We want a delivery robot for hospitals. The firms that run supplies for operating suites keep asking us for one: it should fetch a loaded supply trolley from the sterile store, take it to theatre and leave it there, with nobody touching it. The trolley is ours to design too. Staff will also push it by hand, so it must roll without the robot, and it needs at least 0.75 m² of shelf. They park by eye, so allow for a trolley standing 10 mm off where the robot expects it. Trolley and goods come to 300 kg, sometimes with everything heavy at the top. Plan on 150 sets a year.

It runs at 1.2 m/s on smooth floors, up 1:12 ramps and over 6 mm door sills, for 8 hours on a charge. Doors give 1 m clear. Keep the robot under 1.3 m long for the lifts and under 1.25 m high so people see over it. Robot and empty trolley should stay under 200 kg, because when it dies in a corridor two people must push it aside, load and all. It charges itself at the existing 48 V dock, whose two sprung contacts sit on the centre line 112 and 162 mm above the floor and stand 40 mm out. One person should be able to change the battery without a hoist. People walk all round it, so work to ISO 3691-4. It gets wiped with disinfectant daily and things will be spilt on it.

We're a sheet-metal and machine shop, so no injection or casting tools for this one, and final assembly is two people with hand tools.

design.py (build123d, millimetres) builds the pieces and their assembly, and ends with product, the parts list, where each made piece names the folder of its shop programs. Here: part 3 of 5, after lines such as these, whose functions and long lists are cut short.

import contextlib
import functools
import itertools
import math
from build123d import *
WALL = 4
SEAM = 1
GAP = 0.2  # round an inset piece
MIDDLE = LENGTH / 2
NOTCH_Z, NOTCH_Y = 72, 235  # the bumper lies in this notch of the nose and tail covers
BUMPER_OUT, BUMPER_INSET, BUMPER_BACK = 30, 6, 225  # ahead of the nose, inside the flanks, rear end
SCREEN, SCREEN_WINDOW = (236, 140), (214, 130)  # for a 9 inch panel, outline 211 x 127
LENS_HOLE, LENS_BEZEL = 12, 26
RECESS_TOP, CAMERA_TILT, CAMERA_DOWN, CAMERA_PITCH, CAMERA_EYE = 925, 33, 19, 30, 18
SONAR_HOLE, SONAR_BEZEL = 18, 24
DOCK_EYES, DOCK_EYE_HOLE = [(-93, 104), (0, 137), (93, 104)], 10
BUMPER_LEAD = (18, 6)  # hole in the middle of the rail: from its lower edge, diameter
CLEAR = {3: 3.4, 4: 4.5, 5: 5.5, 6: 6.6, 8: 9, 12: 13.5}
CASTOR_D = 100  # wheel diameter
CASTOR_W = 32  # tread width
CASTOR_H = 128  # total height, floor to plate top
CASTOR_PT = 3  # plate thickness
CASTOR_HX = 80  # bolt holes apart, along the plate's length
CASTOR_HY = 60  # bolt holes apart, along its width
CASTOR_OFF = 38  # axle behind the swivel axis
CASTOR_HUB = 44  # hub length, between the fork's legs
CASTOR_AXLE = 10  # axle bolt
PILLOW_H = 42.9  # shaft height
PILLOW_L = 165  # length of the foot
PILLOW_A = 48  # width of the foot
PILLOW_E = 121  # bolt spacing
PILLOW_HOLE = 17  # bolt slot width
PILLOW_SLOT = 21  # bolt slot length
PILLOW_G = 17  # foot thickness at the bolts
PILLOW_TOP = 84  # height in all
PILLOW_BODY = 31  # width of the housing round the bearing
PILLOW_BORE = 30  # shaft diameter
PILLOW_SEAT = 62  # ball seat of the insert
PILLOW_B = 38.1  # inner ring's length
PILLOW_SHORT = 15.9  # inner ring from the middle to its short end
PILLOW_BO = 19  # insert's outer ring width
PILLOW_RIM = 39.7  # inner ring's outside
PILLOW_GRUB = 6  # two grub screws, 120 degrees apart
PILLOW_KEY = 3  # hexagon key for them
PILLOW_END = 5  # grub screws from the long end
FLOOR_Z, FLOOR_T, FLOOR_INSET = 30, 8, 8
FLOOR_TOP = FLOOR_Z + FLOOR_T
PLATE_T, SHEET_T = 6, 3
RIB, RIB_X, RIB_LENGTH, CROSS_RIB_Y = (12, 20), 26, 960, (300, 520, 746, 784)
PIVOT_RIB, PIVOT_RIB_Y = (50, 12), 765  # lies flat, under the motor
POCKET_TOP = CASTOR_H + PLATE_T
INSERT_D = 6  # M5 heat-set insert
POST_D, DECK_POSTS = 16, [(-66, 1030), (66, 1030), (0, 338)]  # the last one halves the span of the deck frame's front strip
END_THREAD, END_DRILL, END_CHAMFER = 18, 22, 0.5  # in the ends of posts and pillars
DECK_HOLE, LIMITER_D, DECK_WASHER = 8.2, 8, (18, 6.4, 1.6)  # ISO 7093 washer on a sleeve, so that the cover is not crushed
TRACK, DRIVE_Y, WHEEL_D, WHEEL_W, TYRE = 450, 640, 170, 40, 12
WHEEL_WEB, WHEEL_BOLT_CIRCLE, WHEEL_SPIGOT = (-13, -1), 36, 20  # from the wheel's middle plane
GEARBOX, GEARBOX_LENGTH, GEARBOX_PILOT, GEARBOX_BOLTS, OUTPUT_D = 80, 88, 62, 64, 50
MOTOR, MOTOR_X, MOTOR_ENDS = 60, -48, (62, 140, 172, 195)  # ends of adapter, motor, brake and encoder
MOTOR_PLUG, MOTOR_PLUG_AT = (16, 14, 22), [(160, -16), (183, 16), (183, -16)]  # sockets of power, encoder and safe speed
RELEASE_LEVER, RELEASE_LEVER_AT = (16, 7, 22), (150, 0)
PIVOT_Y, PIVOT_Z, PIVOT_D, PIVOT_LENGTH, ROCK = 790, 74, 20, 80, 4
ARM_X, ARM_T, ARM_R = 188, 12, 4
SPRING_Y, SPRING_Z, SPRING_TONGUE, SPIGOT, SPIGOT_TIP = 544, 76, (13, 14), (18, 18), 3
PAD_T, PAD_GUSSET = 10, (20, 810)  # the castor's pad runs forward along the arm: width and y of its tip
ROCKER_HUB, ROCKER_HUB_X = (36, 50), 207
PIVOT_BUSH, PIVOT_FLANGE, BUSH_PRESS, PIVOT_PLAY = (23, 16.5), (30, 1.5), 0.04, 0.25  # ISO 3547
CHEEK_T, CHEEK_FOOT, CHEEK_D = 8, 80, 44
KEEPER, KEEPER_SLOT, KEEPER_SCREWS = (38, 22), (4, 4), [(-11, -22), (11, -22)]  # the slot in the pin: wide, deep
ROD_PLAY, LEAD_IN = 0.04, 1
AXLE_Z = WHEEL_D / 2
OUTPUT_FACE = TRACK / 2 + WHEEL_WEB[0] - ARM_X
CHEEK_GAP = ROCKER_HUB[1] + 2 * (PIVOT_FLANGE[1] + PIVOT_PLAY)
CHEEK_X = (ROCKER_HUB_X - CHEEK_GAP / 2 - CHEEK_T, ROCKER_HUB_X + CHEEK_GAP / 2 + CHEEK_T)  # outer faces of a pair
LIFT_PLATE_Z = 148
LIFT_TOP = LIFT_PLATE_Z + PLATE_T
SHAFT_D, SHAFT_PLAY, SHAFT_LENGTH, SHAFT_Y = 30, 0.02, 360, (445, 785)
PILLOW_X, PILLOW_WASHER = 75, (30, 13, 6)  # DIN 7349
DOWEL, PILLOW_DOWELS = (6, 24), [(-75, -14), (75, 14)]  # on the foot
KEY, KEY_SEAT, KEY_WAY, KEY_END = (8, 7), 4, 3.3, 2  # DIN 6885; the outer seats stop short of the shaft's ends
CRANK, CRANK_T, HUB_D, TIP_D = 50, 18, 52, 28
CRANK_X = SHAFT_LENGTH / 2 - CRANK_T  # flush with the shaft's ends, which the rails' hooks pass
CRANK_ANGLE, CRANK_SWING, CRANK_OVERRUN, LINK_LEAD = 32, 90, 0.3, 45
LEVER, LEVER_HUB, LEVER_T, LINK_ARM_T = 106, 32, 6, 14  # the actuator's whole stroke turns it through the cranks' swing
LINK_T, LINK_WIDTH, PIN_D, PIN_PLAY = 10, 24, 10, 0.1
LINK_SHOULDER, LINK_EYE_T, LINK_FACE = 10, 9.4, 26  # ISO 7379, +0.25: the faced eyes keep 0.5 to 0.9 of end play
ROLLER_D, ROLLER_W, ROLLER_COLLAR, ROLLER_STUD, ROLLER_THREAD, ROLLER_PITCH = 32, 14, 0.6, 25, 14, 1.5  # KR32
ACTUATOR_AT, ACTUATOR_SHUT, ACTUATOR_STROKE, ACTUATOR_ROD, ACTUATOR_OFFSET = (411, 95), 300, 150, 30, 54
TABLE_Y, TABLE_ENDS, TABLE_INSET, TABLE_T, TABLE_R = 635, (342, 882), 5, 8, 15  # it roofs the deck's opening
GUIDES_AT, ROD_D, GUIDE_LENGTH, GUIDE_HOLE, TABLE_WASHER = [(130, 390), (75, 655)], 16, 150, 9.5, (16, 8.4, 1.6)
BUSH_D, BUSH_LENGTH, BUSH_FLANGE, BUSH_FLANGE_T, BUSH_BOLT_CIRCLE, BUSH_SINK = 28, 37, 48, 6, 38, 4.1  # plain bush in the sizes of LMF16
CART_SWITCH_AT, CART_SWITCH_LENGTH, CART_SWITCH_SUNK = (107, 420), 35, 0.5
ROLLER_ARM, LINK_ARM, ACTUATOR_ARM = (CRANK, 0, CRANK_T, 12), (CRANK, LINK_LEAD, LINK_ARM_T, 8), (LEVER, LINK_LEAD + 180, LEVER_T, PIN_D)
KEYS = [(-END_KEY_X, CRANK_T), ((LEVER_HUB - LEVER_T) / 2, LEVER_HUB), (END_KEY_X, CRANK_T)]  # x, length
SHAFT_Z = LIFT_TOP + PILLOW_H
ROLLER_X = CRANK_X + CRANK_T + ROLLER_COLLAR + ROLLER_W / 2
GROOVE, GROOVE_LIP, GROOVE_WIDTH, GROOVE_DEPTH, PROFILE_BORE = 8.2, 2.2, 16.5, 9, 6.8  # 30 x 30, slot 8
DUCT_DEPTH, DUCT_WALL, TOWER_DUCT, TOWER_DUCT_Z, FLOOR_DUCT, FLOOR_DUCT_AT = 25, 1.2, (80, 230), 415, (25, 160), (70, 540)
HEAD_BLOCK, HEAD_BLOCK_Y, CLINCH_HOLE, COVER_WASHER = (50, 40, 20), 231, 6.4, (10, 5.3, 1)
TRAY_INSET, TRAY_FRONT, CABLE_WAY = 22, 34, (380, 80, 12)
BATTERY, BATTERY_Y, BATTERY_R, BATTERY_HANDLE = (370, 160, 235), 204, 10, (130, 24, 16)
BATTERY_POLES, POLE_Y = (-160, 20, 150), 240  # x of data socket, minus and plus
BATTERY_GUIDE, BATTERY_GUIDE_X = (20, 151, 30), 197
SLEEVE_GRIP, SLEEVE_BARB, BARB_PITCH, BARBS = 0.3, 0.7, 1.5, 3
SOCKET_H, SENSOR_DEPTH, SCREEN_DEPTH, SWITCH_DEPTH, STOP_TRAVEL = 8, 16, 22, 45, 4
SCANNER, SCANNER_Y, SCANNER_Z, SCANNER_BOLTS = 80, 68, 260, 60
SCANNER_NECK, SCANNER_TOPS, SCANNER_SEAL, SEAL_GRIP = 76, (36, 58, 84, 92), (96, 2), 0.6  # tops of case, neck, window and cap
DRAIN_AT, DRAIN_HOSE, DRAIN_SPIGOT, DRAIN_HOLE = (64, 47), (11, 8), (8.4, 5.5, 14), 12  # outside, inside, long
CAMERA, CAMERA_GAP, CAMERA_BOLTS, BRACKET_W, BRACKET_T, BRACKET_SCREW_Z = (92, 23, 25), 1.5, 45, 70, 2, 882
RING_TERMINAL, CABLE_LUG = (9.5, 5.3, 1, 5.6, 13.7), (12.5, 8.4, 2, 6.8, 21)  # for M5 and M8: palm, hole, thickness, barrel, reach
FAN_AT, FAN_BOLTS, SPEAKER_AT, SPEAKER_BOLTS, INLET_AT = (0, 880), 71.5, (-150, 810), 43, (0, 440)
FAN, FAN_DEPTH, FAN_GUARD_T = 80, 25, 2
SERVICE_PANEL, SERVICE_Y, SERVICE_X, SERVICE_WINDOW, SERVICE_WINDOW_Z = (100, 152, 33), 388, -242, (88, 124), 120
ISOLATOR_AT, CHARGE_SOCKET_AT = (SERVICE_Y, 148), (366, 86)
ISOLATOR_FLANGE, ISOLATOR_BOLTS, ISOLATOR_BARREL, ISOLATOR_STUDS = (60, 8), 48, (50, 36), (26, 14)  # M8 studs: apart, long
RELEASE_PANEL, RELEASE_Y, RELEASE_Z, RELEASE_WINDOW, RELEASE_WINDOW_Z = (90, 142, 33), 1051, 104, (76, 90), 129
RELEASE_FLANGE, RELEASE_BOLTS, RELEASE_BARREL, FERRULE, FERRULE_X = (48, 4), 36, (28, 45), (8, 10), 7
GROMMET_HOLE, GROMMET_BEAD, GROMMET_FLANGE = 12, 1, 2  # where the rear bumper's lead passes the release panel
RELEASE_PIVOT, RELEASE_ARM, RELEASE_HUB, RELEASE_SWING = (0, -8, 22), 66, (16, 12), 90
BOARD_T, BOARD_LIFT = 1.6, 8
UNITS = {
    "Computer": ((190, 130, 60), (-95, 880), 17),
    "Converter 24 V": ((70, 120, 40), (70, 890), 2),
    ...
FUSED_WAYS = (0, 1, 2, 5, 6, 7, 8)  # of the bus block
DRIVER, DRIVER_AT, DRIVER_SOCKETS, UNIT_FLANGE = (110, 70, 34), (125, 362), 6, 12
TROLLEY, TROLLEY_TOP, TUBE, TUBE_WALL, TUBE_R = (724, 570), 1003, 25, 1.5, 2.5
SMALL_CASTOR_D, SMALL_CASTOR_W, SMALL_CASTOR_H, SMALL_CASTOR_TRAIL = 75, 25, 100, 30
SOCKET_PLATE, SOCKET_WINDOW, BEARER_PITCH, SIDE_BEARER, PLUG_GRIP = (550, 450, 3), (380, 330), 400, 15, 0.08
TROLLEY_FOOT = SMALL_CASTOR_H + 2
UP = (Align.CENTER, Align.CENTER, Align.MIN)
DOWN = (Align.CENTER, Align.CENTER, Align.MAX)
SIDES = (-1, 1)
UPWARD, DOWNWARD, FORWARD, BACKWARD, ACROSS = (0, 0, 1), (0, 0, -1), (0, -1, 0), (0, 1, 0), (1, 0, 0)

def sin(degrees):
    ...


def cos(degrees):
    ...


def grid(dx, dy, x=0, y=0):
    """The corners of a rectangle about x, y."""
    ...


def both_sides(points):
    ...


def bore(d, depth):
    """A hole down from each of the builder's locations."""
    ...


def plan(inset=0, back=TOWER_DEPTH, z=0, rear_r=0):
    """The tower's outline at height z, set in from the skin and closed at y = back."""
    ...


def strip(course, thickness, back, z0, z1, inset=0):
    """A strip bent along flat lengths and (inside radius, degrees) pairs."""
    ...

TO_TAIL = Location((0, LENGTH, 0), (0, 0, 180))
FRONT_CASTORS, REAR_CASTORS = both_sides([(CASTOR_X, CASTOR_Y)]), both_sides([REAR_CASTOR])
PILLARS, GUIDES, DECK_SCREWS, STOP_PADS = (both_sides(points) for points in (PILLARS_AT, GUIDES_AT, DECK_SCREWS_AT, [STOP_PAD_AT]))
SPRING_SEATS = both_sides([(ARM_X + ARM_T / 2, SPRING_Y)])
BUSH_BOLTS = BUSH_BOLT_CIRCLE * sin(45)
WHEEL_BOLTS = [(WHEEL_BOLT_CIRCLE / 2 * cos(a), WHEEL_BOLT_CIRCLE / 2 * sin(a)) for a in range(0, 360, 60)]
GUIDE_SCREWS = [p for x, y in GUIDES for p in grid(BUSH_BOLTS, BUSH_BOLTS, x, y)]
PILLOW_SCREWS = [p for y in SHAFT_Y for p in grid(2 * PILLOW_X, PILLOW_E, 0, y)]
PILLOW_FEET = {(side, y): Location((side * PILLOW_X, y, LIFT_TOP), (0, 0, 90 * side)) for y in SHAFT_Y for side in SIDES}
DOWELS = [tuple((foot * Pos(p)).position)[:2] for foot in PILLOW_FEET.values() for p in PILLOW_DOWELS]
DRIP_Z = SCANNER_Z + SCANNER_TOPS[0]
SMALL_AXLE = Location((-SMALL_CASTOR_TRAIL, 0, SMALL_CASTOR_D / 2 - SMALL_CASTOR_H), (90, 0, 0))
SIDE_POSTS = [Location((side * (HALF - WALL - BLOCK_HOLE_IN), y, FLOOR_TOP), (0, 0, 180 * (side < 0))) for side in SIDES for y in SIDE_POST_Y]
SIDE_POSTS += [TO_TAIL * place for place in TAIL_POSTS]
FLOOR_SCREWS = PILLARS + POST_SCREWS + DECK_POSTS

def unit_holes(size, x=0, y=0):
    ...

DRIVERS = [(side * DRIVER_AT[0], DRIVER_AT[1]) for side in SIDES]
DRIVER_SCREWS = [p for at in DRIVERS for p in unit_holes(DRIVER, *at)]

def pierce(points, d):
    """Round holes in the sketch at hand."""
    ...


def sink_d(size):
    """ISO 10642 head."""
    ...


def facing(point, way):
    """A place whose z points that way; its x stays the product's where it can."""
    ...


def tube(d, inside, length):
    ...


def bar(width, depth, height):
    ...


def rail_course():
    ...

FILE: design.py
def make_castor_wheel():
    with BuildPart() as wheel:
        with Locations(Location((-CASTOR_OFF, 0, CASTOR_D / 2 - CASTOR_H), (90, 0, 0))):
            Cylinder(CASTOR_D / 2, CASTOR_W)
        fillet(wheel.edges().filter_by(GeomType.CIRCLE), 0.16 * CASTOR_W)
        for side in (-1, 1):
            with Locations(Location((-CASTOR_OFF, side * CASTOR_W / 2, CASTOR_D / 2 - CASTOR_H), (90, 0, 0))):
                Cylinder(0.38 * CASTOR_D, 0.06 * CASTOR_W, mode=Mode.SUBTRACT)  # the rim lies in from the tread
                Cylinder(0.33 * CASTOR_D, 0.6 * CASTOR_W, mode=Mode.SUBTRACT)
        with Locations(Location((-CASTOR_OFF, 0, CASTOR_D / 2 - CASTOR_H), (90, 0, 0))):
            Cylinder(0.9 * CASTOR_AXLE + 2, CASTOR_HUB - 0.4)
            Cylinder(CASTOR_AXLE / 2 + 0.1, 2 * CASTOR_HUB, mode=Mode.SUBTRACT)
    return wheel.part


def make_pillow_housing():
    hub = PILLOW_TOP - PILLOW_H
    with BuildPart() as housing:
        with BuildSketch():
            RectangleRounded(PILLOW_L, PILLOW_A, 0.3 * PILLOW_A)
        extrude(amount=PILLOW_G)
        fillet(housing.edges().group_by(Axis.Z)[-1], 2)
        with BuildSketch(Plane.XZ):
            with Locations((0, PILLOW_H)):
                Circle(hub)
            Polygon((-1.12 * hub, 0.5 * PILLOW_G), (1.12 * hub, 0.5 * PILLOW_G), (hub, PILLOW_H), (-hub, PILLOW_H), align=None)
        extrude(amount=PILLOW_BODY / 2, both=True)
        split(bisect_by=Plane.XY)  # nothing hangs below the foot
        with Locations(Pos(0, 0, PILLOW_H) * Rot(0, 40, 0)):  # the grease nipple
            Cylinder(3.5, hub + 3, align=(Align.CENTER, Align.CENTER, Align.MIN))
            Cylinder(2.2, hub + 7, align=(Align.CENTER, Align.CENTER, Align.MIN))
        with Locations((0, 0, PILLOW_H)):
            Sphere(PILLOW_SEAT / 2 + 0.2, mode=Mode.SUBTRACT)  # the insert swivels in this seat
        with Locations((0, PILLOW_BODY / 2, PILLOW_H)):
            Box(PILLOW_BO + 0.6, PILLOW_BODY, PILLOW_SEAT + 0.4, mode=Mode.SUBTRACT)  # the insert goes in here, turned on edge
        Box(1.7 * hub, PILLOW_A - 14, 0.6 * PILLOW_G, mode=Mode.SUBTRACT)  # hollow below
        with BuildSketch():
            with Locations((-PILLOW_E / 2, 0), (PILLOW_E / 2, 0)):
                SlotOverall(PILLOW_SLOT, PILLOW_HOLE)
            with Locations(*PILLOW_DOWELS):
                Circle(DOWEL[0] / 2)
        extrude(amount=PILLOW_G, mode=Mode.SUBTRACT)
    return housing.part


def make_pillow_outer_ring():
    with BuildPart() as ring:
        Sphere(PILLOW_SEAT / 2)
        Cylinder(PILLOW_SEAT, PILLOW_BO, mode=Mode.INTERSECT)
        Cylinder(PILLOW_RIM / 2 + 0.05, PILLOW_BO, mode=Mode.SUBTRACT)
        with Locations((0, 0, -PILLOW_BO / 2), (0, 0, PILLOW_BO / 2)):
            Cylinder(0.2 * PILLOW_RIM + 0.3 * PILLOW_SEAT, 2.4, mode=Mode.SUBTRACT)  # the seals lie a little deep
    return Location((0, 0, PILLOW_H), (90, 0, 0)) * ring.part


def make_pillow_inner_ring():
    with BuildPart() as ring:
        Cylinder(PILLOW_RIM / 2, PILLOW_B, align=(Align.CENTER, Align.CENTER, Align.MIN))
        chamfer(ring.edges().filter_by(GeomType.CIRCLE), 0.6)
        Cylinder(PILLOW_BORE / 2, 3 * PILLOW_B, mode=Mode.SUBTRACT)
        for turn in (80, -160):
            side = Pos(0, 0, PILLOW_B - PILLOW_END) * Rot(0, 0, turn) * Pos(PILLOW_RIM / 2, 0, 0) * Rot(0, 90, 0)
            with Locations(side):
                Cylinder(PILLOW_GRUB / 2, 1.6, mode=Mode.SUBTRACT)  # a grub screw, just under the surface
            with BuildSketch(Plane(side)):
                RegularPolygon(PILLOW_KEY / math.sqrt(3), 6)
            extrude(amount=-3, mode=Mode.SUBTRACT)
    return Location((0, PILLOW_SHORT, PILLOW_H), (90, 0, 0)) * ring.part


def make_trolley_castor_head():
    with BuildPart() as head:
        Cylinder(21, 6, align=DOWN)
        fillet(head.edges().sort_by(Axis.Z)[-1], 4)
        Cylinder(6, 14.9, align=DOWN)
        with Locations((0, 0, -12.9)):
            Cylinder(9, 2, align=DOWN)  # the king pin is riveted under the fork's crown
        Cylinder(6, 25, align=UP)
    return head.part


def make_trolley_castor_fork():
    """Pressed fork with its lower ball race and axle; the wheel trails toward -x."""
    x, z = SMALL_AXLE.position.X, SMALL_AXLE.position.Z
    top, hub, sheet = -6.2, SMALL_CASTOR_W + 6, 2.5
    with BuildPart() as fork:
        with BuildSketch(Plane.XZ):
            Polygon((-15, top - 4), (x - 11, z + 3), (x + 10, z - 6), (15, top - 10), (15, top - 4), align=None)
            with Locations((x, z)):
                Circle(12)
        extrude(amount=hub / 2 + sheet, both=True)
        with Locations((0, 0, top - 4 - sheet)):
            Box(2 * SMALL_CASTOR_D, hub, SMALL_CASTOR_H, align=DOWN, mode=Mode.SUBTRACT)
        with Locations((0, 0, top)):
            Cylinder(22, 4 + sheet, align=DOWN)
            bore(12.1, 4 + sheet)
        with Locations(SMALL_AXLE):
            Cylinder(7, hub + 2 * sheet + 8)
            Cylinder(7, hub, mode=Mode.SUBTRACT)
            Cylinder(4, hub)
    return fork.part


def make_trolley_castor_wheel():
    with BuildPart() as wheel, Locations(SMALL_AXLE):
        Cylinder(SMALL_CASTOR_D / 2, SMALL_CASTOR_W)
        fillet(wheel.edges().filter_by(GeomType.CIRCLE), 5)
        Cylinder(27, SMALL_CASTOR_W, mode=Mode.SUBTRACT)
        Cylinder(27, SMALL_CASTOR_W / 2)
        Cylinder(10, SMALL_CASTOR_W + 5.6)
        Hole(4.05)
    return wheel.part

def tube_end(length, thread=0):
    ribs = TUBE - 2 * TUBE_WALL + PLUG_GRIP  # as squeezed in the tube; free, the ribs are 1 mm larger
    with BuildPart() as plug:
        with BuildSketch():
            RectangleRounded(TUBE, TUBE, TUBE_R)
        extrude(amount=TROLLEY_FOOT - SMALL_CASTOR_H)
        Box(ribs - 2.5, ribs - 2.5, length, align=DOWN)
        with BuildSketch(*[Plane.XY.offset(-depth) for depth in range(3, length, 4)]):
            RectangleRounded(ribs, ribs, TUBE_R - TUBE_WALL + PLUG_GRIP)
        extrude(amount=1)
        if thread:
            Hole(thread / 2)
    return plug.part


def make_tube_plug():
    return tube_end(12)


def make_threaded_tube_insert():
    return tube_end(28, 12)


def make_wheel_centre():
    """The axle is z, and +z looks out of the robot."""
    rim = WHEEL_D / 2 - TYRE
    with BuildPart() as centre:
        Cylinder(rim, WHEEL_W)
        Cylinder(rim - 7, WHEEL_W, mode=Mode.SUBTRACT)
        with BuildSketch(Plane.XY.offset(WHEEL_WEB[0])):
            Circle(rim - 1)
            pierce([(0, 0)], WHEEL_SPIGOT)
            pierce(WHEEL_BOLTS, CLEAR[6])
            with PolarLocations(46, 6, 30):
                Circle(13, mode=Mode.SUBTRACT)
        extrude(amount=WHEEL_WEB[1] - WHEEL_WEB[0])
    return centre.part


def make_tyre():
    with BuildPart() as tyre:
        Cylinder(WHEEL_D / 2, WHEEL_W)
        fillet(tyre.edges().filter_by(GeomType.CIRCLE), 5)
        Hole(WHEEL_D / 2 - TYRE)
    return tyre.part


def make_gearbox():
    """Its mounting face is z = 0 and the motor lies toward +x."""
    with BuildPart() as case:
        with BuildSketch():
            RectangleRounded(GEARBOX, GEARBOX, 6)
        extrude(amount=-GEARBOX_LENGTH)
        add(motor_section(GEARBOX / 2, MOTOR_ENDS[0]))
        Cylinder((GEARBOX_PILOT - ROD_PLAY) / 2, ARM_T, align=UP)
        chamfer(case.edges().sort_by(Axis.Z)[-1], END_CHAMFER)
        Cylinder((OUTPUT_D + PIN_PLAY) / 2, 60, mode=Mode.SUBTRACT)
        with GridLocations(GEARBOX_BOLTS, GEARBOX_BOLTS, 2, 2):
            bore(6, 16)
    return case.part


def make_gearbox_output():
    with BuildPart() as flange:
        with Locations((0, 0, OUTPUT_FACE)):
            Cylinder(OUTPUT_D / 2, OUTPUT_FACE + 29.9, align=DOWN)
            Cylinder((WHEEL_SPIGOT - ROD_PLAY) / 2, 6, align=UP)
        chamfer(flange.edges().sort_by(Axis.Z)[-1], END_CHAMFER)
        with Locations(*[(x, y, OUTPUT_FACE) for x, y in WHEEL_BOLTS]):
            bore(6, 16)
    return flange.part


def motor_section(start, end, sockets=()):
    with BuildPart() as case:
        with BuildSketch(Plane.YZ.offset(start)) as section:
            with Locations((0, MOTOR_X)):
                Rectangle(MOTOR, MOTOR)
            chamfer(section.vertices(), 7)
        extrude(amount=end - start)
        for socket in sockets:
            with Locations((*socket, MOTOR_X - MOTOR / 2)):
                Box(*MOTOR_PLUG, align=DOWN)
    return case.part


def make_servo_motor():
    return motor_section(*MOTOR_ENDS[:2])


def make_motor_brake():
    with BuildPart() as brake:
        add(motor_section(*MOTOR_ENDS[1:3], MOTOR_PLUG_AT[:1]))
        with Locations((*RELEASE_LEVER_AT, MOTOR_X - MOTOR / 2)):
            Box(*RELEASE_LEVER, align=DOWN)
    return brake.part


def make_motor_encoder():
    return motor_section(*MOTOR_ENDS[2:], MOTOR_PLUG_AT[1:])


def make_table_plain_bush():
    """The flange stands on z = 0."""
    with BuildPart() as bush:
        Cylinder((BUSH_D - 0.01) / 2, BUSH_LENGTH, align=UP)
        chamfer(bush.edges().filter_by(GeomType.CIRCLE), END_CHAMFER)
        Cylinder(BUSH_FLANGE / 2, BUSH_FLANGE_T, align=UP)
        Hole(ROD_D / 2)
        with Locations((0, 0, BUSH_FLANGE_T)), GridLocations(BUSH_BOLTS, BUSH_BOLTS, 2, 2):
            bore(CLEAR[4], BUSH_FLANGE_T)
            bore(7.5, BUSH_SINK)
    return bush.part


def make_roller_stud():
    with BuildPart() as stud:
        Cylinder((12 - SHAFT_PLAY) / 2, ROLLER_STUD, align=DOWN)
        with Locations((0, 0, -ROLLER_STUD)):
            Cylinder(6, ROLLER_THREAD, align=UP)
        Cylinder(10.5, ROLLER_W + 2 * ROLLER_COLLAR, align=UP)
        with Locations((0, 0, ROLLER_COLLAR + ROLLER_W / 2)):
            Cylinder(11, ROLLER_W + 2 * PIN_PLAY, mode=Mode.SUBTRACT)
            Cylinder(8, ROLLER_W + 2 * PIN_PLAY)
        extrude(hexagon(6, ROLLER_W + 2 * ROLLER_COLLAR), -5, mode=Mode.SUBTRACT)
    return stud.part


def make_roller():
    return tube(ROLLER_D, 16 + ROD_PLAY, ROLLER_W)


def make_actuator_housing():
    """The rear pin lies along y at the origin, and the rod points to +z."""
    with BuildPart() as housing:
        with BuildSketch(Plane((0, ACTUATOR_OFFSET / 2, 25))):
            SlotCenterToCenter(ACTUATOR_OFFSET, 62, rotation=90)
        extrude(amount=45)
        fillet(housing.edges().filter_by(Axis.Z, reverse=True), 3)
        with Locations((0, ACTUATOR_OFFSET, 70)):
            Cylinder(29, 105, align=UP)
        with Locations((0, 0, 70)):
            Cylinder(20, ACTUATOR_SHUT - 112, align=UP)
            Cylinder((ACTUATOR_ROD + PIN_PLAY) / 2, ACTUATOR_SHUT, align=UP, mode=Mode.SUBTRACT)
        Box(TIP_D, ACTUATOR_ROD, 25, align=UP)
        with Locations(facing((0, 0, 0), BACKWARD)):
            Cylinder(TIP_D / 2, ACTUATOR_ROD)
            Cylinder(PIN_D / 2, ACTUATOR_ROD, mode=Mode.SUBTRACT)
        Box(TIP_D, PLATE_T + 0.4, 40, mode=Mode.SUBTRACT)
        with Locations((0, ACTUATOR_OFFSET, 25)):
            Cylinder(6, 8, align=DOWN)  # cable gland
    return housing.part


def make_actuator_rod():
    """The front pin lies along y at the origin."""
    with BuildPart() as rod:
        with Locations((0, 0, TIP_D / 2)):
            Cylinder(ACTUATOR_ROD / 2, ACTUATOR_SHUT - 70 + TIP_D / 2, align=DOWN)
        chamfer(rod.edges().sort_by(Axis.Z)[-1], 2)
        with Locations(facing((0, 0, 0), BACKWARD)):
            Hole(PIN_D / 2)
        Box(ACTUATOR_ROD, LEVER_T + 0.4, 80, mode=Mode.SUBTRACT)
    return rod.part


def make_key(length):
    with BuildPart() as key:
        with BuildSketch():
            SlotOverall(length, KEY[0])
        extrude(amount=KEY[1])
        chamfer(key.edges().filter_by(Axis.Z, reverse=True), 0.3)
    return key.part


def make_battery():
    """Its rounded front corners lead it in between the guides; the two ears at its rear stop it."""
    width, reach, height = BATTERY_HANDLE
    rearward = (Align.CENTER, Align.MIN, Align.CENTER)
    with BuildPart() as pack:
        Box(*BATTERY, align=UP)
        fillet(pack.edges().filter_by(Axis.Z).group_by(Axis.Y)[0], BATTERY_R)
        with BuildSketch(Plane((0, BATTERY[1] / 2, BATTERY_GUIDE[2] / 2), ACROSS, FORWARD)):
            RectangleRounded(2 * BATTERY_GUIDE_X + BATTERY_GUIDE[0], BATTERY_GUIDE[2] - 4, 4)
            pierce(both_sides([(BATTERY_GUIDE_X, 0)]), CLEAR[6])
        extrude(amount=SHEET_T)
        with Locations(*[(x, POLE_Y - BATTERY_Y, BATTERY[2]) for x in BATTERY_POLES]):
            Cylinder(8, 10, align=UP)
        with Locations((0, 0, BATTERY[2])), GridLocations(180, 0, 2, 1):  # carrying straps, lying flat
            Box(120, 20, 16, align=UP)
            Box(114, 20, 13, align=UP, mode=Mode.SUBTRACT)
        with Locations((0, BATTERY[1] / 2, BATTERY[2] / 3)):  # pull handle
            Box(width, reach, height, align=rearward)
            Box(width - 12, reach - SHEET_T, height, align=rearward, mode=Mode.SUBTRACT)
    return pack.part


def socket_x(size, count, k):
    return size[0] * ((k + 0.5) / count - 0.5)


def make_unit(size, sockets, fins=False):
    """A cased unit on z = 0, with a flange at each end and a row of sockets on its face."""
    width, height, depth = size
    with BuildPart() as case:
        Box(*size, align=UP)
        fillet(case.edges().filter_by(Axis.Z), 3)
        with BuildSketch():
            RectangleRounded(width - 8, height + 2 * UNIT_FLANGE, 3)
            pierce(unit_holes(size), CLEAR[4])
        extrude(amount=SHEET_T)
        if fins:
            with Locations((0, 0, depth)), GridLocations(8, height / 2 + 12, int(width / 8) - 1, 2):
                Box(4, height / 2 - 12, 8, align=DOWN, mode=Mode.SUBTRACT)
        with Locations(*[(socket_x(size, sockets, k), 0, depth) for k in range(sockets)]):
            Box(11, 14, SOCKET_H, align=UP)
    return case.part


def make_bus_block():
    size, _, sockets = UNITS["Bus block"]
    with BuildPart() as block:
        add(make_unit(size, sockets))
        with Locations(*[(socket_x(size, sockets, k), 16, size[2]) for k in FUSED_WAYS]):
            Box(4, 11, 7, align=UP)  # blade fuses
    return block.part


def make_duct(width, length):
    """A slotted duct with its lid on; it runs along y, with its back on z = 0."""
    with BuildPart() as duct:
        Box(width, length, DUCT_DEPTH, align=UP)
        with Locations((0, 0, DUCT_DEPTH / 2)):
            Box(width - 2 * DUCT_WALL, length, DUCT_DEPTH - 2 * DUCT_WALL, mode=Mode.SUBTRACT)
            with GridLocations(0, 20, 1, length // 20):
                Box(width, 5, DUCT_DEPTH - 10, mode=Mode.SUBTRACT)
    return duct.part


def make_grommet_strip():
    width, length, radius = CABLE_WAY
    with BuildPart() as edging:
        for grow, z, height, mode in ((0, 0, SHEET_T, Mode.ADD), (2, -2, 2, Mode.ADD), (2, SHEET_T, 2, Mode.ADD), (-3, -2, SHEET_T + 4, Mode.SUBTRACT)):
            with BuildSketch(Plane.XY.offset(z)):
                RectangleRounded(width + 2 * grow, length + 2 * grow, radius + grow)
            extrude(amount=height, mode=mode)
    return edging.part


def make_grommet():
    with BuildPart() as grommet:
        Cylinder(GROMMET_HOLE / 2, SHEET_T, align=UP)
        for z, lip in ((-GROMMET_BEAD, GROMMET_BEAD), (SHEET_T, GROMMET_FLANGE)):
            with Locations((0, 0, z)):
                Cylinder(GROMMET_HOLE / 2 + lip, lip, align=UP)
        Hole(BUMPER_LEAD[1] / 2)
    return grommet.part


def make_drain_hose():
    return tube(*DRAIN_HOSE, DRIP_Z - FLOOR_Z)


def make_scanner():
    case, neck, window, cap = SCANNER_TOPS
    with BuildPart() as scanner:
        with BuildSketch():
            RectangleRounded(SCANNER, SCANNER, 10)
        extrude(amount=case)
        Cylinder(SCANNER_NECK / 2, neck, align=UP)
        with Locations((0, 0, neck)):
            Cone(31, 36, window - neck, align=UP)
        with Locations((0, 0, window)):
            Cylinder(37, cap - window, align=UP)
        with Locations(facing((0, 0, 0), DOWNWARD)), GridLocations(SCANNER_BOLTS, SCANNER_BOLTS, 2, 2):
            bore(4, 9)
    return scanner.part


def make_depth_camera():
    with BuildPart() as camera:
        with BuildSketch():
            SlotOverall(*CAMERA[:2])
        extrude(amount=CAMERA[2])
        with Locations((0, 0, CAMERA[2])), GridLocations(CAMERA_PITCH, 0, 3, 1):
            Cone(7.5, 6, 3, align=UP)
        with Locations(facing((0, 0, 0), DOWNWARD)), GridLocations(CAMERA_BOLTS, 0, 2, 1):
            bore(3, 6)
    return camera.part


def sleeve(hole, bezel, rise, core):
    """A soft sleeve that is pushed into a cover; its row of barbs grips a wall of 3 to 7. Its bezel stands on z = 0."""
    with BuildPart() as holder:
        Cone(bezel / 2, bezel / 2 - rise / 2, rise, align=UP)
        Cylinder(hole / 2, SENSOR_DEPTH, align=DOWN)
        Cylinder((hole + SLEEVE_GRIP) / 2, WALL + 2 * GAP, align=DOWN)
        with Locations(*[(0, 0, -WALL - 2 * GAP - k * BARB_PITCH) for k in range(BARBS)]):
            Cone(hole / 2, hole / 2 + SLEEVE_BARB, BARB_PITCH, align=DOWN)
        with Locations((0, 0, rise)):
            bore(core, rise - 0.5)
    return holder.part


def sensor_face(core, rise):
    with BuildPart() as face:
        with Locations((0, 0, 0.5)):
            Cylinder(core / 2, rise, align=UP)
        chamfer(face.edges().sort_by(Axis.Z)[-1], 0.4)
    return face.part


def make_sonar_sleeve():
    return sleeve(SONAR_HOLE, SONAR_BEZEL, 1.5, 18)


def make_sonar_head():
    return sensor_face(18, 1.5)


def make_camera_sleeve():
    return sleeve(LENS_HOLE, LENS_BEZEL, 4, 16)


def make_camera_lens():
    return sensor_face(16, 4)


def make_dock_eye_sleeve():
    return sleeve(DOCK_EYE_HOLE, DOCK_EYE_HOLE + 2, 1.5, 8)


def make_dock_eye_lens():
    return sensor_face(8, 1.5)


def make_ring_terminal(palm, hole, thickness, barrel, reach):
    """The wire leaves along +x."""
    crimp = reach - palm / 2 - 2.75
    with BuildPart() as terminal:
        with BuildSketch():
            Circle(palm / 2)
            Rectangle(reach - crimp + 0.6, barrel - 0.8, align=(Align.MIN, Align.CENTER))
            pierce([(0, 0)], hole)
        extrude(amount=thickness)
        with Locations(facing((reach, 0, barrel / 2), ACROSS)):
            Cylinder(barrel / 2, crimp, align=DOWN)
            bore(barrel - 2, crimp - 1.2)
    return terminal.part


def make_cart_switch():
    with BuildPart() as switch:
        Cylinder(6, CART_SWITCH_LENGTH, align=DOWN)
    return switch.part


def make_corner_lamp():
    return bar(36, 16, 5)


def make_bumper():
    """A switching foam cushion on the rail, in the cover's notch; it is the first thing to meet what lies in the way."""
    ahead = BUMPER_OUT + BUMPER_INSET
    with BuildPart() as cushion:
        with BuildSketch(Plane((0, -ahead, FLOOR_TOP + SEAM))):
            add(plan(BUMPER_INSET, BUMPER_BACK + ahead))
        extrude(amount=NOTCH_Z - FLOOR_TOP - 2 * SEAM, dir=UPWARD)
        add(strip(rail_course(), SHEET_T, NOTCH_Y, FLOOR_TOP, NOTCH_Z, FLOOR_INSET - WALL), mode=Mode.SUBTRACT)
        extrude(plan(FLOOR_INSET + SHEET_T / 2), NOTCH_Z, dir=UPWARD, mode=Mode.SUBTRACT)
    return cushion.part


def make_screen():
    with BuildPart() as screen:
        with BuildSketch():
            RectangleRounded(*SCREEN, 4)
        extrude(amount=1.2)
        with BuildSketch():
            RectangleRounded(SCREEN_WINDOW[0] - 3, SCREEN_WINDOW[1] - 3, 5)
        extrude(amount=-SCREEN_DEPTH)
    return screen.part


def panel_switch_body(collar, well, well_depth):
    """Collar with a well for the moving part, M22 barrel and contact block."""
    with BuildPart() as body:
        Cylinder(14.75, collar, align=UP)
        Cylinder(11, 16, align=DOWN)
        Box(15, 15, SWITCH_DEPTH, align=DOWN)
        with Locations((0, 0, collar)):
            bore(well + PIN_PLAY, well_depth)
    return body.part


def make_stop_button_body():
    return panel_switch_body(8, 18, 7)


def make_stop_button_head():
    with BuildPart() as head:
        with Locations((0, 0, 16)):
            Cylinder(20, 15, align=UP)
        fillet(head.edges().sort_by(Axis.Z)[-1], 6)
        with Locations((0, 0, 1 + STOP_TRAVEL)):
            Cylinder(9, 15, align=UP)
    return head.part


def make_push_button_body():
    return panel_switch_body(11, 22.5, 9)


def make_push_button_head():
    with BuildPart() as head:
        with Locations((0, 0, 2 + STOP_TRAVEL)):
            Cylinder(11.25, 5, align=UP)
        chamfer(head.edges().sort_by(Axis.Z)[-1], END_CHAMFER)
    return head.part


def make_isolator_body():
    """Its flange stands on z = 0; the barrel and both studs lie behind the panel."""
    side, thickness = ISOLATOR_FLANGE
    with BuildPart() as body:
        with BuildSketch():
            RectangleRounded(side, side, 6)
            pierce(grid(ISOLATOR_BOLTS, ISOLATOR_BOLTS), CLEAR[4])
        extrude(amount=thickness)
        Cylinder(ISOLATOR_BARREL[0] / 2, ISOLATOR_BARREL[1], align=DOWN)
        with Locations((0, 0, -ISOLATOR_BARREL[1])), GridLocations(0, ISOLATOR_STUDS[0], 1, 2):
            Cylinder(4, ISOLATOR_STUDS[1], align=DOWN)
        with Locations((0, 0, thickness)):
            bore(44 + PIN_PLAY, thickness - 1)
        with Locations((0, 0, 3 + 2 * PIN_PLAY)):
            bore(48 + PIN_PLAY, 2 + 2 * PIN_PLAY)  # keeps the knob's rim
    return body.part


def make_isolator_knob():
    with BuildPart() as knob, Locations((0, 0, 1 + PIN_PLAY)):
        Cylinder(24, 2, align=UP)
        Cylinder(22, 11, align=UP)
        Box(10, 42, 26, align=UP)
    return knob.part


def make_release_control():
    """Its flange stands on z = 0; the barrel with the equaliser, the contact and both cable adjusters lies behind the panel."""
    side, thickness = RELEASE_FLANGE
    hub, width = RELEASE_HUB
    with BuildPart() as control:
        with BuildSketch():
            RectangleRounded(side, side, 5)
            pierce(grid(RELEASE_BOLTS, RELEASE_BOLTS), CLEAR[4])
        extrude(amount=thickness)
        with BuildSketch(Plane.YZ):
            with Locations(RELEASE_PIVOT[1:]):
                Circle(hub / 2)
                Rectangle(hub, RELEASE_PIVOT[2], align=(Align.CENTER, Align.MAX))
        extrude(amount=width / 2 + thickness, both=True)
        with Locations((0, 0, thickness)):
            Box(width + 2 * PIN_PLAY, side, side, align=UP, mode=Mode.SUBTRACT)
        with Locations(facing(RELEASE_PIVOT, ACROSS)):
            Cylinder(3, width + 2 * thickness)
        Cylinder(RELEASE_BARREL[0] / 2, RELEASE_BARREL[1], align=DOWN)
        with Locations((0, 0, -RELEASE_BARREL[1])), GridLocations(2 * FERRULE_X, 0, 2, 1):
            Cylinder(FERRULE[0] / 2, FERRULE[1], align=DOWN)
    return control.part


def make_release_handle():
    """It stands upright while the brakes are free to close."""
    hub, width = RELEASE_HUB
    with BuildPart() as handle:
        with Locations(facing(Vector(RELEASE_PIVOT) + (0, RELEASE_ARM, 0), ACROSS)):
            Cylinder(6, 44)
        fillet(handle.edges().filter_by(GeomType.CIRCLE), 3)
        with Locations(RELEASE_PIVOT):
            Box(width, RELEASE_ARM, 6, align=(Align.CENTER, Align.MIN, Align.CENTER))
        with Locations(facing(RELEASE_PIVOT, ACROSS)):
            Cylinder(hub / 2, width)
            Hole(3 + PIN_PLAY / 2)
    return handle.part


def make_charge_socket():
    """With its cap on."""
    with BuildPart() as socket:
        Cylinder(14.75, 14, align=UP)
        chamfer(socket.edges().sort_by(Axis.Z)[-1], 2)
        Cylinder(11, 16, align=DOWN)
        Cylinder(9, SWITCH_DEPTH, align=DOWN)
    return socket.part


def make_pivot_bush():
    """The flange stands on z = 0."""
    with BuildPart() as bush:
        Cylinder((PIVOT_BUSH[0] + BUSH_PRESS) / 2, PIVOT_BUSH[1] - PIVOT_FLANGE[1], align=DOWN)
        chamfer(bush.edges().sort_by(Axis.Z)[0], END_CHAMFER)
        Cylinder(PIVOT_FLANGE[0] / 2, PIVOT_FLANGE[1], align=UP)
        Hole(PIVOT_D / 2)
    return bush.part


def make_panel_nut():
    with BuildPart() as nut:
        extrude(hexagon(27), 5)
        Hole(11)
    return nut.part


def make_fan():
    with BuildPart() as fan:
        with BuildSketch():
            RectangleRounded(FAN, FAN, 4)
            pierce([(0, 0)], FAN - 4)
            pierce(grid(FAN_BOLTS, FAN_BOLTS), 4)
        extrude(amount=FAN_DEPTH)
        Cylinder(17.5, FAN_DEPTH - 1, align=UP)
        with PolarLocations(27, 4):
            Box(24, 4, 3, align=UP)
        with Locations((0, 0, 14)), PolarLocations(25, 7):
            Box(22, 20, 1.2, rotation=(40, 0, 0))
    return fan.part


def make_finger_guard():
    with BuildPart() as guard:
        with BuildSketch():
            RectangleRounded(FAN, FAN, 4)
            for radius in range(FAN // 2 - 2, 10, -7):
                Circle(radius, mode=Mode.SUBTRACT)
                Circle(radius - 5)
            with PolarLocations(0, 2, 0, 180):
                Rectangle(FAN, 3)
            pierce(grid(FAN_BOLTS, FAN_BOLTS), CLEAR[4])
        extrude(amount=FAN_GUARD_T)
    return guard.part


def make_speaker():
    with BuildPart() as speaker:
        with BuildSketch():
            RectangleRounded(52, 52, 4)
            pierce(grid(SPEAKER_BOLTS, SPEAKER_BOLTS), 4)
        extrude(amount=5)
        Cone(25, 16, 18, align=UP)
        Cylinder(18, 30, align=UP)
        Cone(22, 8, 9, align=UP, mode=Mode.SUBTRACT)
    return speaker.part


def make_antenna():
    with BuildPart() as antenna:
        Cone(7, 4, 70, align=UP)
        Cylinder(3, 10, align=DOWN)
    return antenna.part


def make_pack(size, radius):
    with BuildPart() as pack:
        Box(*size, align=UP)
        fillet(pack.edges(), radius)
    return pack.part


# ---------------------------------------------------------------- fasteners

SOCKET = {3: 2.5, 4: 3, 5: 4, 6: 5, 8: 6}
FLATS = {6: 10, 8: 13, 12: 18}


def hexagon(flats, z=0):
    with BuildSketch(Plane.XY.offset(z)) as outline:
        RegularPolygon(flats / 2, 6, major_radius=False)
    return outline.sketch


def make_cap_screw(size, length):
    with BuildPart() as screw:
        Cylinder({3: 5.5, 4: 7, 5: 8.5, 6: 10, 8: 13}[size] / 2, size, align=UP)
        Cylinder(size / 2, length, align=DOWN)
        extrude(hexagon(SOCKET[size], size), -0.55 * size, mode=Mode.SUBTRACT)
    return screw.part


def make_button_screw(size, length):
    with BuildPart() as screw:
        with BuildSketch(Plane.XZ):
            with BuildLine():
                side = Polyline((0.38 * size, 0.55 * size), (0, 0.55 * size), (0, -length), (size / 2, -length), (size / 2, 0), (0.95 * size, 0), (0.95 * size, 0.08 * size))
                RadiusArc(side @ 1, side @ 0, -1.1 * size)
            make_face()
        revolve(axis=Axis.Z)
        extrude(hexagon(0.6 * size, 0.55 * size), -0.35 * size, mode=Mode.SUBTRACT)
    return screw.part


def make_countersunk_screw(size, length):
    with BuildPart() as screw:
        Cone(size / 2, sink_d(size) / 2, (sink_d(size) - size) / 2, align=DOWN)
        Cylinder(size / 2, length, align=DOWN)
        extrude(hexagon(SOCKET[size] - 1), -0.4 * size, mode=Mode.SUBTRACT)
    return screw.part


def make_hexagon_bolt(size, length):
    with BuildPart() as bolt:
        extrude(hexagon(FLATS[size]), {8: 5.3, 12: 7.5}[size])
        Cylinder(size / 2, length, align=DOWN)
    return bolt.part


def make_tapping_screw(size, length):
    with BuildPart() as screw:
        Cylinder(0.95 * size, 0.8 * size, align=UP)
        fillet(screw.edges().sort_by(Axis.Z)[-1], 0.4 * size)
        Cylinder(size / 2, length - 0.8 * size, align=DOWN)
        with Locations((0, 0, -length)):
            Cone(0.1 * size, size / 2, 0.8 * size, align=UP)
        with Locations((0, 0, 0.8 * size)), PolarLocations(0, 2, 0, 180):
            Box(size, 0.2 * size, 0.8 * size, mode=Mode.SUBTRACT)
    return screw.part


def make_set_screw(size, length):
    with BuildPart() as screw:
        Cylinder(size / 2, length, align=DOWN)
        chamfer(screw.edges().sort_by(Axis.Z)[0], 0.6)
        extrude(hexagon(size / 2), -size / 2, mode=Mode.SUBTRACT)
    return screw.part


def make_shoulder_screw(length):
    """ISO 7379: the shoulder stands on z = 0."""
    with BuildPart() as screw:
        Cylinder(4, 13, align=DOWN)
        Cylinder((PIN_D - ROD_PLAY) / 2, length, align=UP)
        with Locations((0, 0, length)):
            Cylinder(8, 7, align=UP)
        extrude(hexagon(5, length + 7), -4, mode=Mode.SUBTRACT)
    return screw.part


def make_nut(size, height):
    with BuildPart() as nut:
        extrude(hexagon(FLATS[size]), height)
        Hole(size / 2)
    return nut.part


def make_lock_nut(size, height):
    with BuildPart() as nut:
        extrude(hexagon(FLATS[size]), height)
        Cylinder(FLATS[size] / 2 - 0.5, height + 0.3 * size, align=UP)
        Hole(size / 2)
    return nut.part


def make_clinch_nut():
    with BuildPart() as nut:
        Cylinder(4.35, 2, align=UP)
        Cylinder(CLINCH_HOLE / 2, 0.9, align=DOWN)
        Hole(2.5)
    return nut.part


def make_washer(sizes):
    return tube(*sizes)


def make_compression_limiter():
    return tube(LIMITER_D, DECK_WASHER[1], WALL)


def make_adjuster(length):
    with BuildPart() as rod:
        Cylinder(3, length, align=DOWN)
    return rod.part


def make_dowel():
    with BuildPart() as pin:
        Cylinder(DOWEL[0] / 2, DOWEL[1], align=UP)
        chamfer(pin.edges().filter_by(GeomType.CIRCLE), 0.6)
    return pin.part


def make_insert():
    with BuildPart() as insert:
        Cylinder(INSERT_D / 2, 8, align=DOWN)
        Hole(2.5)
    return insert.part


def make_slot_nut():
    """Its shoulders bear under the groove's lips, at z = 0; a sprung ball on the groove's floor keeps it at its height."""
    half = [(4.5, -4.5), (7.5, -1.5), (7.5, 0), (3.9, 0), (3.9, 1.5)]
    with BuildPart() as nut:
        with BuildSketch(Plane.XZ):
            Polygon(*half, *[(-x, z) for x, z in half[::-1]], align=None)
        extrude(amount=10, both=True)
        with Locations((0, 6.5, GROOVE_LIP - GROOVE_DEPTH + 2.5)):
            Sphere(2.5)
        Hole(2.5)
    return nut.part


def make_standoff():
    with BuildPart() as standoff:
        extrude(hexagon(5.5), BOARD_LIFT)
        Cylinder(1.5, 6, align=DOWN)
        with Locations((0, 0, BOARD_LIFT)):
            bore(3, 6)
    return standoff.part


# ---------------------------------------------------------------- where each copy goes, in the order of assembly

# Screws and nuts in metal go in with medium threadlocker, unless they have a nylon insert or hold a cover
PLACES, BODIES, JOINS, JOINTS, STOPS, SPRINGS = {}, {"chassis": []}, [], [], [], []
ORDER = []
BENCH = [ORDER]


def copy(piece, place=Location(), body=None):
    """Notes one more copy of a piece, and gives its name."""
    place = place.location if isinstance(place, Plane) else Location(place)
    PLACES.setdefault(piece, []).append(place)
    name = f"{piece}-{len(PLACES[piece])}"
    if body:
        BODIES.setdefault(body, []).append(name)
    return name


def step(names, way=UPWARD, travel=60):
    BENCH[-1].append({"put": list(names), **({"path": way} if isinstance(way, list) else {"from": list(way), "travel": travel})})
    return names


def put(piece, places, way=UPWARD, travel=60, body=None):
    return step([copy(piece, place, body) for place in places], way, travel)


def fasten(piece, places, body=None, travel=45):
    """Screws and nuts go on along their own axis."""
    names, ways = [], {}
    for place in places:
        names.append(copy(piece, place, body))
        ways.setdefault(tuple(round(v, 5) + 0.0 for v in Plane(PLACES[piece][-1]).z_dir), []).append(names[-1])
    for way, alike in ways.items():
        step(alike, way, travel)
    return names


@contextlib.contextmanager
def group(name, way=UPWARD, travel=300):
    """What is built aside and then goes on as one."""
    BENCH.append([])
    yield
    steps = BENCH.pop()
    BENCH[-1].append({"group": name, "steps": steps})
    step(["@" + name], way, travel)


def join(names, others, how):
    JOINS.extend([name, other, how] for name in names for other in others)


def joint(name, kind, on, at, axis, **more):
    JOINTS.append({"name": name, "type": kind, "on": on, "moves": name, "at": list(at), "axis": list(axis), **more})
    return name


def level(points, z, way=UPWARD):
    return [facing((x, y, z), way) for x, y in points]


def upright(points, y, way):
    return [facing((x, y, z), way) for x, z in points]


def flipped(side, at):
    """A left-hand piece, turned over for the right."""
    return Location(at, (0, 180 * (side < 0), 0))


def hand(x):
    """The robot's own left is +x."""
    return "left" if x > 0 else "right"


def corner_name(x, y, middle):
    return f"{'rear' if y > middle else 'front'} {hand(x)}"


def fit_castor(name, on, pieces, x, y, height, d, trail, turn=0):
    """The wheel trails by that much toward +y."""
    fork = joint(name + " swivel", "hinge", on, (x, y, height), UPWARD)
    wheel = joint(name + " wheel", "hinge", fork, (x, y + trail, d / 2), ACROSS)
    turned = Location((x, y, height), (0, 0, -math.copysign(90, trail)))
    return step([copy(pieces[0], Location((x, y, height), (0, 0, turn)), on), copy(pieces[1], turned, fork), copy(pieces[2], turned, wheel)], DOWNWARD, 140)


def bolt_castor(x, y, on, turn, bolt):
    fit_castor(corner_name(x, y, MIDDLE) + " castor", on, ("Castor plate", "Castor fork", "Castor wheel"), x, y, CASTOR_H, CASTOR_D, CASTOR_OFF, turn)
    bolts = grid(*((CASTOR_HY, CASTOR_HX) if turn else (CASTOR_HX, CASTOR_HY)), x, y)
    for side, pair in zip(SIDES, (bolts[:2], bolts[2:])):  # they come in beside the fork, which is swivelled clear of the socket
        put(bolt, level(pair, CASTOR_H - CASTOR_PT, DOWNWARD), [[0, 0, -18], [side * 4, 0, 0], [0, 0, -30]] if turn else DOWNWARD, 45, on)
    return bolts


def fit_switch(name, kind, travel, pieces, seat, panel=None):
    """With a panel's thickness, a nut holds it from behind."""
    unit = step([copy(pieces[0], seat), copy(pieces[1], seat, name)], tuple(seat.z_dir), 90)
    joint(name, kind, "chassis", seat.origin, -seat.z_dir, range=sorted((0, travel)), holds_by=unit)  # latched, detented or sprung back inside the unit
    if panel:
        fit_panel_nut(seat, panel)


def fit_panel_nut(seat, panel):
    fasten("Panel nut", [seat.location * facing((0, 0, -panel), DOWNWARD)], travel=60)


def service_seat(at):
    return Plane(facing((SERVICE_X - SHEET_T, *at), (-1, 0, 0)))


RELEASE_SEAT = Plane((0, RELEASE_Y + SHEET_T, RELEASE_Z), (-1, 0, 0), BACKWARD)
LUGS = [Plane(service_seat(ISOLATOR_AT).from_local_coords((0, side * ISOLATOR_STUDS[0] / 2, -ISOLATOR_BARREL[1])), FORWARD, ACROSS) for side in SIDES]


def fit_release():
    """A toggle inside the unit goes past centre and keeps the brakes open"""
    lever = "brake release"
    unit = step([copy("Release control", RELEASE_SEAT), copy("Release handle", RELEASE_SEAT, lever)], BACKWARD, 90)
    joint(lever, "hinge", "chassis", RELEASE_SEAT.from_local_coords(RELEASE_PIVOT), RELEASE_SEAT.x_dir, range=[0, RELEASE_SWING], holds_by=unit)
    fasten("Button screw M4x10", [RELEASE_SEAT.location * Pos(u, v, RELEASE_FLANGE[1]) for u, v in grid(RELEASE_BOLTS, RELEASE_BOLTS)])


def build_chassis():
    floor = put("Floor plate", [Location()])
    long_ribs = put("Long rib", [(side * RIB_X, MIDDLE, FLOOR_TOP) for side in SIDES])
    cross_ribs = put("Cross rib", [(0, y, FLOOR_TOP) for y in CROSS_RIB_Y])
    pockets = put("Front castor pocket", [Location((x, y, POCKET_TOP), (0, 0, 180 * (x < 0))) for x, y in FRONT_CASTORS])
    rails = put("Bumper rail", [Location(), TO_TAIL])
    panel = put("Service panel", [facing((SERVICE_X, SERVICE_Y, FLOOR_TOP + SERVICE_PANEL[1] / 2), ACROSS)])
    panel += put("Release panel", [facing((0, RELEASE_Y, FLOOR_TOP + RELEASE_PANEL[1] / 2), FORWARD)])
    join(long_ribs + cross_ribs + pockets + rails + panel, floor, "weld")  # MIG fillets
    join(cross_ribs, long_ribs, "weld")
    for side, long_rib in zip(SIDES, long_ribs):
        cheeks = put("Pivot cheek", [facing((side * (ROCKER_HUB_X + k * (CHEEK_GAP + CHEEK_T) / 2), PIVOT_Y, PIVOT_Z), ACROSS) for k in SIDES])
        rib = put("Pivot rib", [(side * (RIB_X + RIB[0] / 2 + CHEEK_X[0]) / 2, PIVOT_RIB_Y, FLOOR_TOP)])
        join(cheeks + rib, floor, "weld")
        join(rib, [long_rib, cheeks[0]], "weld")
    for x, y in FRONT_CASTORS:
        fasten("Lock nut M8", level(bolt_castor(x, y, "chassis", 0, "Bolt M8x20"), POCKET_TOP))
    for rail, place, way in zip(rails, (Location(), TO_TAIL), (FORWARD, BACKWARD)):
        join(put("Bumper", [place], way, 250), [rail], "glue")
    join(put("Stop pad", level(STOP_PADS, FLOOR_TOP)), floor, "glue")
    join(put("Floor duct", level(both_sides([FLOOR_DUCT_AT]), FLOOR_TOP)), floor, "glue")
    seat = service_seat(ISOLATOR_AT)
    fit_switch("isolator", "hinge", 90, ("Isolator body", "Isolator knob"), seat)
    fasten("Button screw M4x12", [seat.location * Pos(u, v, ISOLATOR_FLANGE[1]) for u, v in grid(ISOLATOR_BOLTS, ISOLATOR_BOLTS)])
    fasten("Cable lug", LUGS)
    fasten("Lock nut M8", [lug.offset(CABLE_LUG[2]) for lug in LUGS])
    fit_release()
    join(fasten("Grommet", upright([(0, FLOOR_TOP + BUMPER_LEAD[0])], RELEASE_Y + SHEET_T, FORWARD)), panel[1:], "snap")
    fasten("Charge socket", [service_seat(CHARGE_SOCKET_AT)], travel=90)
    fit_panel_nut(service_seat(CHARGE_SOCKET_AT), SHEET_T)
    put("Servo driver", level(DRIVERS, FLOOR_TOP), travel=200)
    fasten("Cap screw M4x10", level(DRIVER_SCREWS, FLOOR_TOP + SHEET_T))
    put("Lift pillar", level(PILLARS, FLOOR_TOP))
    put("Side post", SIDE_POSTS)
    put("Deck post", level(DECK_POSTS, FLOOR_TOP))
    fasten("Countersunk screw M6x20", level(FLOOR_SCREWS, FLOOR_Z, DOWNWARD))


def gearbox_face(side):
    return Plane((side * ARM_X, DRIVE_Y, AXLE_Z), BACKWARD, (side, 0, 0))

def build_drive(side):
    out, k = (side, 0, 0), SIDES.index(side)
    face = gearbox_face(side).location
    on_pivot = lambda x, way=1: Plane((side * x, PIVOT_Y, PIVOT_Z), DOWNWARD, (side * way, 0, 0))
    rocker = joint(hand(side) + " suspension", "hinge", "chassis", on_pivot(ROCKER_HUB_X).origin, ACROSS, range=[-ROCK, ROCK])
    wheel = joint(hand(side) + " wheel", "hinge", rocker, (side * TRACK / 2, DRIVE_Y, AXLE_Z), ACROSS)
    with group(hand(side) + " rocker"):
        arm = put("Rocker arm", [facing((side * (ARM_X + ARM_T / 2), 0, 0), ACROSS)], body=rocker)
        hub = put("Rocker hub", [on_pivot(ROCKER_HUB_X - ROCKER_HUB[1] / 2)], out, body=rocker)
        join(hub + put("Castor pad", [flipped(side, (0, 0, CASTOR_H + PAD_T / 2))], body=rocker), arm, "weld")  # MIG fillets
        join(fasten("Pivot bush", [on_pivot(ROCKER_HUB_X + way * ROCKER_HUB[1] / 2, way) for way in SIDES], rocker), hub, "press")
        bolt_castor(*REAR_CASTORS[k], rocker, 90, "Bolt M8x16")
        step([copy(piece, face, rocker) for piece in ("Gearbox", "Servo motor", "Motor brake", "Motor encoder")] + [copy("Gearbox output", face, wheel)], (-side, 0, 0))
        fasten("Cap screw M6x25", [face * Pos(u, v, ARM_T) for u, v in grid(GEARBOX_BOLTS, GEARBOX_BOLTS)], rocker)
    put("Pivot pin", [on_pivot(CHEEK_X[0])], out, 110)
    put("Pin keeper", [facing(on_pivot(CHEEK_X[1] + SHEET_T / 2).origin, ACROSS)], [[0, 0, -KEEPER_SLOT[1]], [side * 40, 0, 0]])
    fasten("Button screw M5x10", [facing((side * (CHEEK_X[1] + SHEET_T), PIVOT_Y + u, PIVOT_Z + v), out) for u, v in KEEPER_SCREWS])
    step([copy(piece, face * Pos(0, 0, TRACK / 2 - ARM_X), wheel) for piece in ("Wheel centre", "Tyre")], out, 100)
    fasten("Cap screw M6x25", [face * Pos(u, v, TRACK / 2 - ARM_X + WHEEL_WEB[1]) for u, v in WHEEL_BOLTS], wheel)
    spring, = put("Wheel spring", [(*SPRING_SEATS[k], SPRING_Z)], travel=130)  # the lift's weight presses it to its length
    SPRINGS.append({"copy": spring, "from": [rocker, [*SPRING_SEATS[k], SPRING_Z]], "to": ["chassis", [*SPRING_SEATS[k], LIFT_PLATE_Z]]})
    for end, first in ((ROCK, 1), (-ROCK, 3)):  # on the floor plate, and under the lift plate
        STOPS.append({"joint": rocker, "at": end, "between": [arm[0], f"Stop pad-{first + k}"]})


def on_shaft(y, x):
    """A place on a lift shaft: z runs along it, and x toward its keys."""
    return Plane((x, y, SHAFT_Z), (0, cos(CRANK_ANGLE), sin(CRANK_ANGLE)), ACROSS).location


def arm_tip(y, arm, angle=CRANK_ANGLE, x=0):
    return Vector(x, y + arm[0] * cos(angle + arm[1]), SHAFT_Z + arm[0] * sin(angle + arm[1]))


ACTUATOR_PIN = Vector(0, *ACTUATOR_AT)
LEVER_PIN = arm_tip(SHAFT_Y[1], ACTUATOR_ARM)
ACTUATOR_WAY = (LEVER_PIN - ACTUATOR_PIN).normalized()
ACTUATOR = Plane(ACTUATOR_PIN, ACTUATOR_WAY.cross(Vector(ACROSS)), ACTUATOR_WAY)
ACTUATOR_LENGTH = (LEVER_PIN - ACTUATOR_PIN).length
STROKE = [round(ACTUATOR_SHUT + out - ACTUATOR_LENGTH, 1) for out in (0, ACTUATOR_STROKE)]  # from end switch to end switch
TABLE_TRAVEL = [round(CRANK * (sin(a) - sin(CRANK_ANGLE)), 1) for a in (-CRANK_OVERRUN, CRANK_SWING)]


def build_shaft(y, lever):
    end = "rear" if y > TABLE_Y else "front"
    shaft = joint(end + " lift shaft", "hinge", "chassis", (0, y, SHAFT_Z), ACROSS)
    grub = lambda x: on_shaft(y, x) * facing((0, -(SHAFT_D - SHAFT_PLAY) / 2 - 10, 0), FORWARD)
    key = lambda x: on_shaft(y, x) * Location((SHAFT_D / 2 - KEY_SEAT, 0, 0), (0, 90, 0))
    keyside = tuple(Plane(on_shaft(y, 0)).x_dir)
    with group(shaft, travel=100):
        put("Lift shaft", [on_shaft(y, -SHAFT_LENGTH / 2)], body=shaft)
        put("Long key", [key(KEYS[1][0])], keyside, body=shaft)
        put(lever, [on_shaft(y, -LEVER_T / 2)], ACROSS, 140, shaft)
        fasten("Set screw M6x10", [grub(KEYS[1][0])], shaft)
        for side, (x, _) in zip(SIDES, KEYS[::2]):
            out, hub = (side, 0, 0), side * (CRANK_X + CRANK_T / 2)
            foot = PILLOW_FEET[side, y]
            # The inner ring slips on, and its own two grub screws lock it to the shaft
            step([copy("Pillow block", foot), copy("Pillow outer ring", foot), copy("Pillow inner ring", foot, shaft)], out, 90)
            put("Short key", [key(x)], keyside, body=shaft)
            with group(f"{end} {hand(side)} crank", out, 60):
                put("Roller crank", [on_shaft(y, hub - CRANK_T / 2)], out, body=shaft)
                seat = facing(arm_tip(y, ROLLER_ARM, x=side * (CRANK_X + CRANK_T)), out)
                roller = joint(f"{end} {hand(side)} roller", "hinge", shaft, arm_tip(y, ROLLER_ARM, x=side * ROLLER_X), ACROSS)
                step([copy("Roller stud", seat, shaft), copy("Roller", seat * Pos(0, 0, ROLLER_COLLAR), roller)], out)
                fasten("Roller nut", [seat * facing((0, 0, -CRANK_T), DOWNWARD)], shaft)
            fasten("Set screw M6x10", [grub(hub)], shaft)
    return shaft


def build_lift():
    with group("lift"):
        plate = put("Lift plate", [(0, 0, LIFT_PLATE_Z)])
        join(put("Actuator lug", [facing((-PLATE_T / 2, *ACTUATOR_AT), ACROSS)], DOWNWARD), plate, "weld")  # MIG fillets
        put("Table plain bush", level(GUIDES, LIFT_TOP))
        fasten("Cap screw M4x8", level(GUIDE_SCREWS, LIFT_TOP + BUSH_FLANGE_T - BUSH_SINK))
        join(put("Stop pad", level(STOP_PADS, LIFT_PLATE_Z, DOWNWARD), DOWNWARD), plate, "glue")
        fasten("Spring spigot", level(SPRING_SEATS, LIFT_PLATE_Z, DOWNWARD))
        fasten("Bolt M8x16", level(SPRING_SEATS, LIFT_TOP))
        shafts = [build_shaft(y, lever) for y, lever in zip(SHAFT_Y, ("Link crank", "Drive lever"))]
        join(put("Dowel", level(DOWELS, LIFT_PLATE_Z)), plate, "press")  # they keep the shafts as far apart as the link's eyes
        fasten("Bolt M12x45", level(PILLOW_SCREWS, LIFT_PLATE_Z, DOWNWARD))
        fasten("Heavy washer", level(PILLOW_SCREWS, LIFT_TOP + PILLOW_G))
        fasten("Lock nut M12", level(PILLOW_SCREWS, LIFT_TOP + PILLOW_G + PILLOW_WASHER[2]))
        pins = [arm_tip(y, LINK_ARM, x=-LEVER_T / 2) for y in SHAFT_Y]
        link = joint("link", "hinge", shafts[1], pins[1], ACROSS)
        put("Link", [facing((pins[0] + pins[1]) / 2 - ((LINK_SHOULDER - LINK_EYE_T) / 2, 0, 0), (-1, 0, 0))], body=link)
        for pin, shaft in zip(pins, shafts):
            fasten("Shoulder screw 10x10", [facing(pin, (-1, 0, 0))], shaft, 26)
        housing = joint("actuator swing", "hinge", "chassis", ACTUATOR_PIN, ACROSS)
        rod = joint("lift", "slide", housing, ACTUATOR_PIN, ACTUATOR_WAY, range=STROKE)
        step([copy("Actuator housing", ACTUATOR, housing), copy("Actuator rod", ACTUATOR.offset(ACTUATOR_LENGTH), rod)], DOWNWARD, 120)
        for pin, body in ((ACTUATOR_PIN, housing), (LEVER_PIN, rod)):
            seat = pin + (ACTUATOR_ROD / 2, 0, 0)
            fasten("Shoulder screw 10x30", [facing(seat, (-1, 0, 0))], body)
            fasten("Lock nut M8", [facing(seat, ACROSS)], body, 20)
    fasten("Cap screw M6x20", level(PILLARS, LIFT_TOP))
